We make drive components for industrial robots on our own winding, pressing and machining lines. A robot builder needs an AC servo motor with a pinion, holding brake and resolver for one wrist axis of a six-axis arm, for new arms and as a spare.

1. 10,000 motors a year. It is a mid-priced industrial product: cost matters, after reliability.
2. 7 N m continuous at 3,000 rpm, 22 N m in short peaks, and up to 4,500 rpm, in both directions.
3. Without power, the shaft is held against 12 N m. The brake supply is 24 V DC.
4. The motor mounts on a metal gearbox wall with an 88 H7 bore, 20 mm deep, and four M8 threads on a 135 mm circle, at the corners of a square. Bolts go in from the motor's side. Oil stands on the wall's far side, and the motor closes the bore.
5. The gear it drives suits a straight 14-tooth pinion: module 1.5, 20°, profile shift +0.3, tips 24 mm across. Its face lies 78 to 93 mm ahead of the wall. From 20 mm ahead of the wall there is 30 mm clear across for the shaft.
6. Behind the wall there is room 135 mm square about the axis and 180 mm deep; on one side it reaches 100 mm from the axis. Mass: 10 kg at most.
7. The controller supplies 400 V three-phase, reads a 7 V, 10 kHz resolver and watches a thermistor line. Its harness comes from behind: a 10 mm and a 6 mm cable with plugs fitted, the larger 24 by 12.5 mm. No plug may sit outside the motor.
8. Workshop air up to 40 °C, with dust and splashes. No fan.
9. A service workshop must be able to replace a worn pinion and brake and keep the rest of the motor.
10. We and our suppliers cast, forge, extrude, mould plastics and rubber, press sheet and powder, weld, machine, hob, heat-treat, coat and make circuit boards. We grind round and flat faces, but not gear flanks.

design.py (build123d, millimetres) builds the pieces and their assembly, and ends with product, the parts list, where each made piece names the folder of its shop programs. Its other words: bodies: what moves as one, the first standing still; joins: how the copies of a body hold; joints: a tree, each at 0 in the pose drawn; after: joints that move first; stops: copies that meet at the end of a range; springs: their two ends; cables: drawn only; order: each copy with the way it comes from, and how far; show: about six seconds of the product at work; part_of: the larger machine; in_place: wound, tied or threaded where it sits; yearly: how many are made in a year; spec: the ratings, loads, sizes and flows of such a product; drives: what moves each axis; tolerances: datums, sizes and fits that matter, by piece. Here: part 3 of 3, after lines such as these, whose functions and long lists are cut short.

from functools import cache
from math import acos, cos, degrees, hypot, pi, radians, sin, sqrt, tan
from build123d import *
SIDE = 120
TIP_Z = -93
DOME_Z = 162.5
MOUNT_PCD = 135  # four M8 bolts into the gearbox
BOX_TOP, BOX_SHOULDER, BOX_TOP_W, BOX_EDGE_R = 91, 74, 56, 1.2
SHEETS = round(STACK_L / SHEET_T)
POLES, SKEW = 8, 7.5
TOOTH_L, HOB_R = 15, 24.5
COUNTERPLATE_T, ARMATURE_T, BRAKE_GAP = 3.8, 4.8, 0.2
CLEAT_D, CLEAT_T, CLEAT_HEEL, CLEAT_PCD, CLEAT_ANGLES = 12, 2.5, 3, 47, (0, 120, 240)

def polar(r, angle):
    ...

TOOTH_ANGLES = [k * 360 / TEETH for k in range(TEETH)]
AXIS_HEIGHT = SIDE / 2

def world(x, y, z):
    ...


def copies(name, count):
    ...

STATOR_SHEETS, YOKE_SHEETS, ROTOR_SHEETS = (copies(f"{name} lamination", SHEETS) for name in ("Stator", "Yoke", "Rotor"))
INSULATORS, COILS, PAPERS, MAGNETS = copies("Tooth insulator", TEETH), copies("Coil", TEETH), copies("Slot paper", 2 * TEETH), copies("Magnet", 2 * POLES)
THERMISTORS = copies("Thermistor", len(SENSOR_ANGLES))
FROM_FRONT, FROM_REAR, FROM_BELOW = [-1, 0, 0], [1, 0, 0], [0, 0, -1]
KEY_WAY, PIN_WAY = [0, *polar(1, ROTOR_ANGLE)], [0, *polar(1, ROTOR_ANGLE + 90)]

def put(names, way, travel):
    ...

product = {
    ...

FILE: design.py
    "order": [
        *[{"group": f"bobbin {k + 1}", "steps": [
            {"put": [INSULATORS[k]]}, {"put": [COILS[k]], "in_place": "wound"},
            *[put(PAPERS[2 * k + n], [0, *polar(1, a + turn)], 15) for n, turn in enumerate((90, -90))]]} for k, a in enumerate(TOOTH_ANGLES)],
        {"group": "yoke", "steps": [{"put": YOKE_SHEETS[:1]}, *[put(sheet, FROM_REAR, 5) for sheet in YOKE_SHEETS[1:]]]},
        {"group": "wound stator", "steps": [
            {"put": STATOR_SHEETS[:1]},
            *[put(sheet, FROM_REAR, 5) for sheet in STATOR_SHEETS[1:]],
            *[put(f"@bobbin {k + 1}", [0, *polar(1, a)], 20) for k, a in enumerate(TOOTH_ANGLES)],
            put("@yoke", FROM_FRONT, 72),
            put(THERMISTORS, FROM_REAR, 10), put("Connection board-1", FROM_REAR, 10)]},
        {"group": "pinion", "steps": [{"put": ["Pinion-1"]}, put("Cross pin-1", PIN_WAY, 30)]},
        {"group": "rotor", "steps": [
            {"put": ["Rotor shaft-1"]},
            # the pinion is pressed on the bare shaft, which stands on its collar
            put("@pinion", FROM_FRONT, 32),
            put("Balance ring-1", FROM_REAR, 135), put("Core key-1", KEY_WAY, 15),
            *[put(sheet, FROM_REAR, 130) for sheet in ROTOR_SHEETS[:SHEETS // 2]], put(MAGNETS[:POLES], FROM_REAR, 130),
            *[put(sheet, FROM_REAR, 100) for sheet in ROTOR_SHEETS[SHEETS // 2:]], put(MAGNETS[POLES:], FROM_REAR, 100),
            put("Balance ring-2", FROM_REAR, 70),
            {"put": ["Magnet band-1"], "in_place": "wound"},
            put("Hub key-1", KEY_WAY, 15), put("Brake hub-1", FROM_REAR, 60), put("Hub circlip-1", FROM_REAR, 45),
            put("Bearing keeper-1", FROM_FRONT, 115),
            put(["Front bearing outer ring-1", "Front bearing inner ring-1"], FROM_FRONT, 112), put("Front circlip-1", FROM_FRONT, 96),
            # the shield is warmed, and drops over the bearing
            put("Front shield-1", FROM_FRONT, 116), put(copies("Keeper screw", 4), FROM_REAR, 15),
            put("Joint O-ring-1", FROM_REAR, 140)]},
        {"group": "brake", "steps": [
            {"put": ["Brake body-1"]},
            put("Brake coil-1", FROM_FRONT, 28), put(copies("Brake spring", 6), FROM_FRONT, 20), put(copies("Brake spacer", 3), FROM_FRONT, 10),
            put("Armature-1", FROM_FRONT, 15), put("Friction disc-1", FROM_FRONT, 10), put("Counterplate-1", FROM_FRONT, 10),
            put(copies("Counterplate screw", 3), FROM_FRONT, 25)]},
        {"group": "rear end", "steps": [
            {"put": ["Rear housing-1"]},
            put("Wave spring-1", FROM_FRONT, 40), put("Creep ring-1", FROM_FRONT, 30), put("Joint O-ring-2", FROM_FRONT, 10)]},
        {"group": "plugs", "steps": [{"put": ["Plug bracket-1"]}, put(["Power plug-1", "Resolver plug-1"], FROM_BELOW, 20)]},
        {"group": "framed stator", "steps": [{"put": ["Frame-1"]}, put("@wound stator", FROM_REAR, 95)]},
        # the motor is built up on its rotor, which stands on the pinion's tip in the nest; the stator is lowered over it on guides
        {"put": ["@rotor"]},
        put("@framed stator", FROM_REAR, 150),
        put(copies("Spring washer", 4), FROM_FRONT, 15), put(copies("Flange screw", 4), FROM_FRONT, 35),
        put("Winding cap-1", FROM_REAR, 70),
        # the brake is shut on its centred disc, and slides onto the hub in plain view, with no press
        put("@brake", FROM_REAR, 60),
        # the bearing is pressed on by its inner ring; shaft and pinion lead the force into the nest, and the stator hangs free
        put(["Rear bearing outer ring-1", "Rear bearing inner ring-1"], FROM_REAR, 40),
        # the housing slides over bearing and brake; the wired power plug goes through its window, and comes back through it for a repair
        put("@rear end", FROM_REAR, 60), put(copies("Housing screw", 4), FROM_REAR, 50),
        put(copies("Brake screw", 4), FROM_REAR, 25), put("Lead grommet-1", FROM_REAR, 15),
        # the resolver's stator is turned to the magnets' angle before its cleats are drawn tight
        put(["Resolver stator-1", "Resolver rotor-1"], FROM_REAR, 25), put("Resolver washer-1", FROM_REAR, 5), put("Resolver screw-1", FROM_REAR, 15),
        *[{"put": [f"Resolver cleat-{k + 1}"], "path": [[0, *polar(2, a)], [20, 0, 0]]} for k, a in enumerate(CLEAT_ANGLES)],
        put(copies("Cleat screw", 3), FROM_REAR, 25),
        put("Earth lug-1", FROM_REAR, 20), put("Earth washer-1", FROM_REAR, 20), put("Earth screw-1", FROM_REAR, 25),
        put("@plugs", FROM_REAR, 35), put(copies("Bracket screw", 2), FROM_REAR, 30),
        put("Cover gasket-1", FROM_REAR, 25), put("Rear cover-1", FROM_REAR, 25),
        put(copies("Cover washer", 5), FROM_REAR, 18), put(copies("Cover screw", 5), FROM_REAR, 35),
        put("Exit gasket-1", FROM_REAR, 12), *[put(half, FROM_REAR, 15) for half in copies("Exit grommet", 2)], put("Exit plate-1", FROM_REAR, 12),
        put(copies("Exit washer", 2), FROM_REAR, 10), put(copies("Exit screw", 2), FROM_REAR, 18),
        # the motor leaves the nest and is held by its frame; a thin sleeve over teeth and cross pin guards the seal's lip
        put("Shaft seal-1", FROM_FRONT, 95), put("Pilot O-ring-1", FROM_FRONT, 95),
    ],
    "show": [
        {"move": {"brake": BRAKE_GAP}, "seconds": 0.5},
        {"move": {"rotor": 720}, "seconds": 2.5},
        {"move": {"rotor": -360}, "seconds": 2.5},
        {"move": {"brake": 0}, "seconds": 0.5},
    ],
    "spec": {
        "grams": 9000,
        "size": [DOME_Z - TIP_Z, SIDE, AXIS_HEIGHT + BOX_TOP],
        "volts": 400,
        "mates": [["Front shield-1", f"PCD {MOUNT_PCD}"]],
        "loads": [{"joint": "rotor", "newton_metres": 22},
                  {"on": "Pinion-1", "newtons": 2230, "way": [0, 1, 0], "at": world(0, 0, TIP_Z + TOOTH_L / 2)}],  # the tooth force at peak torque
    },
}
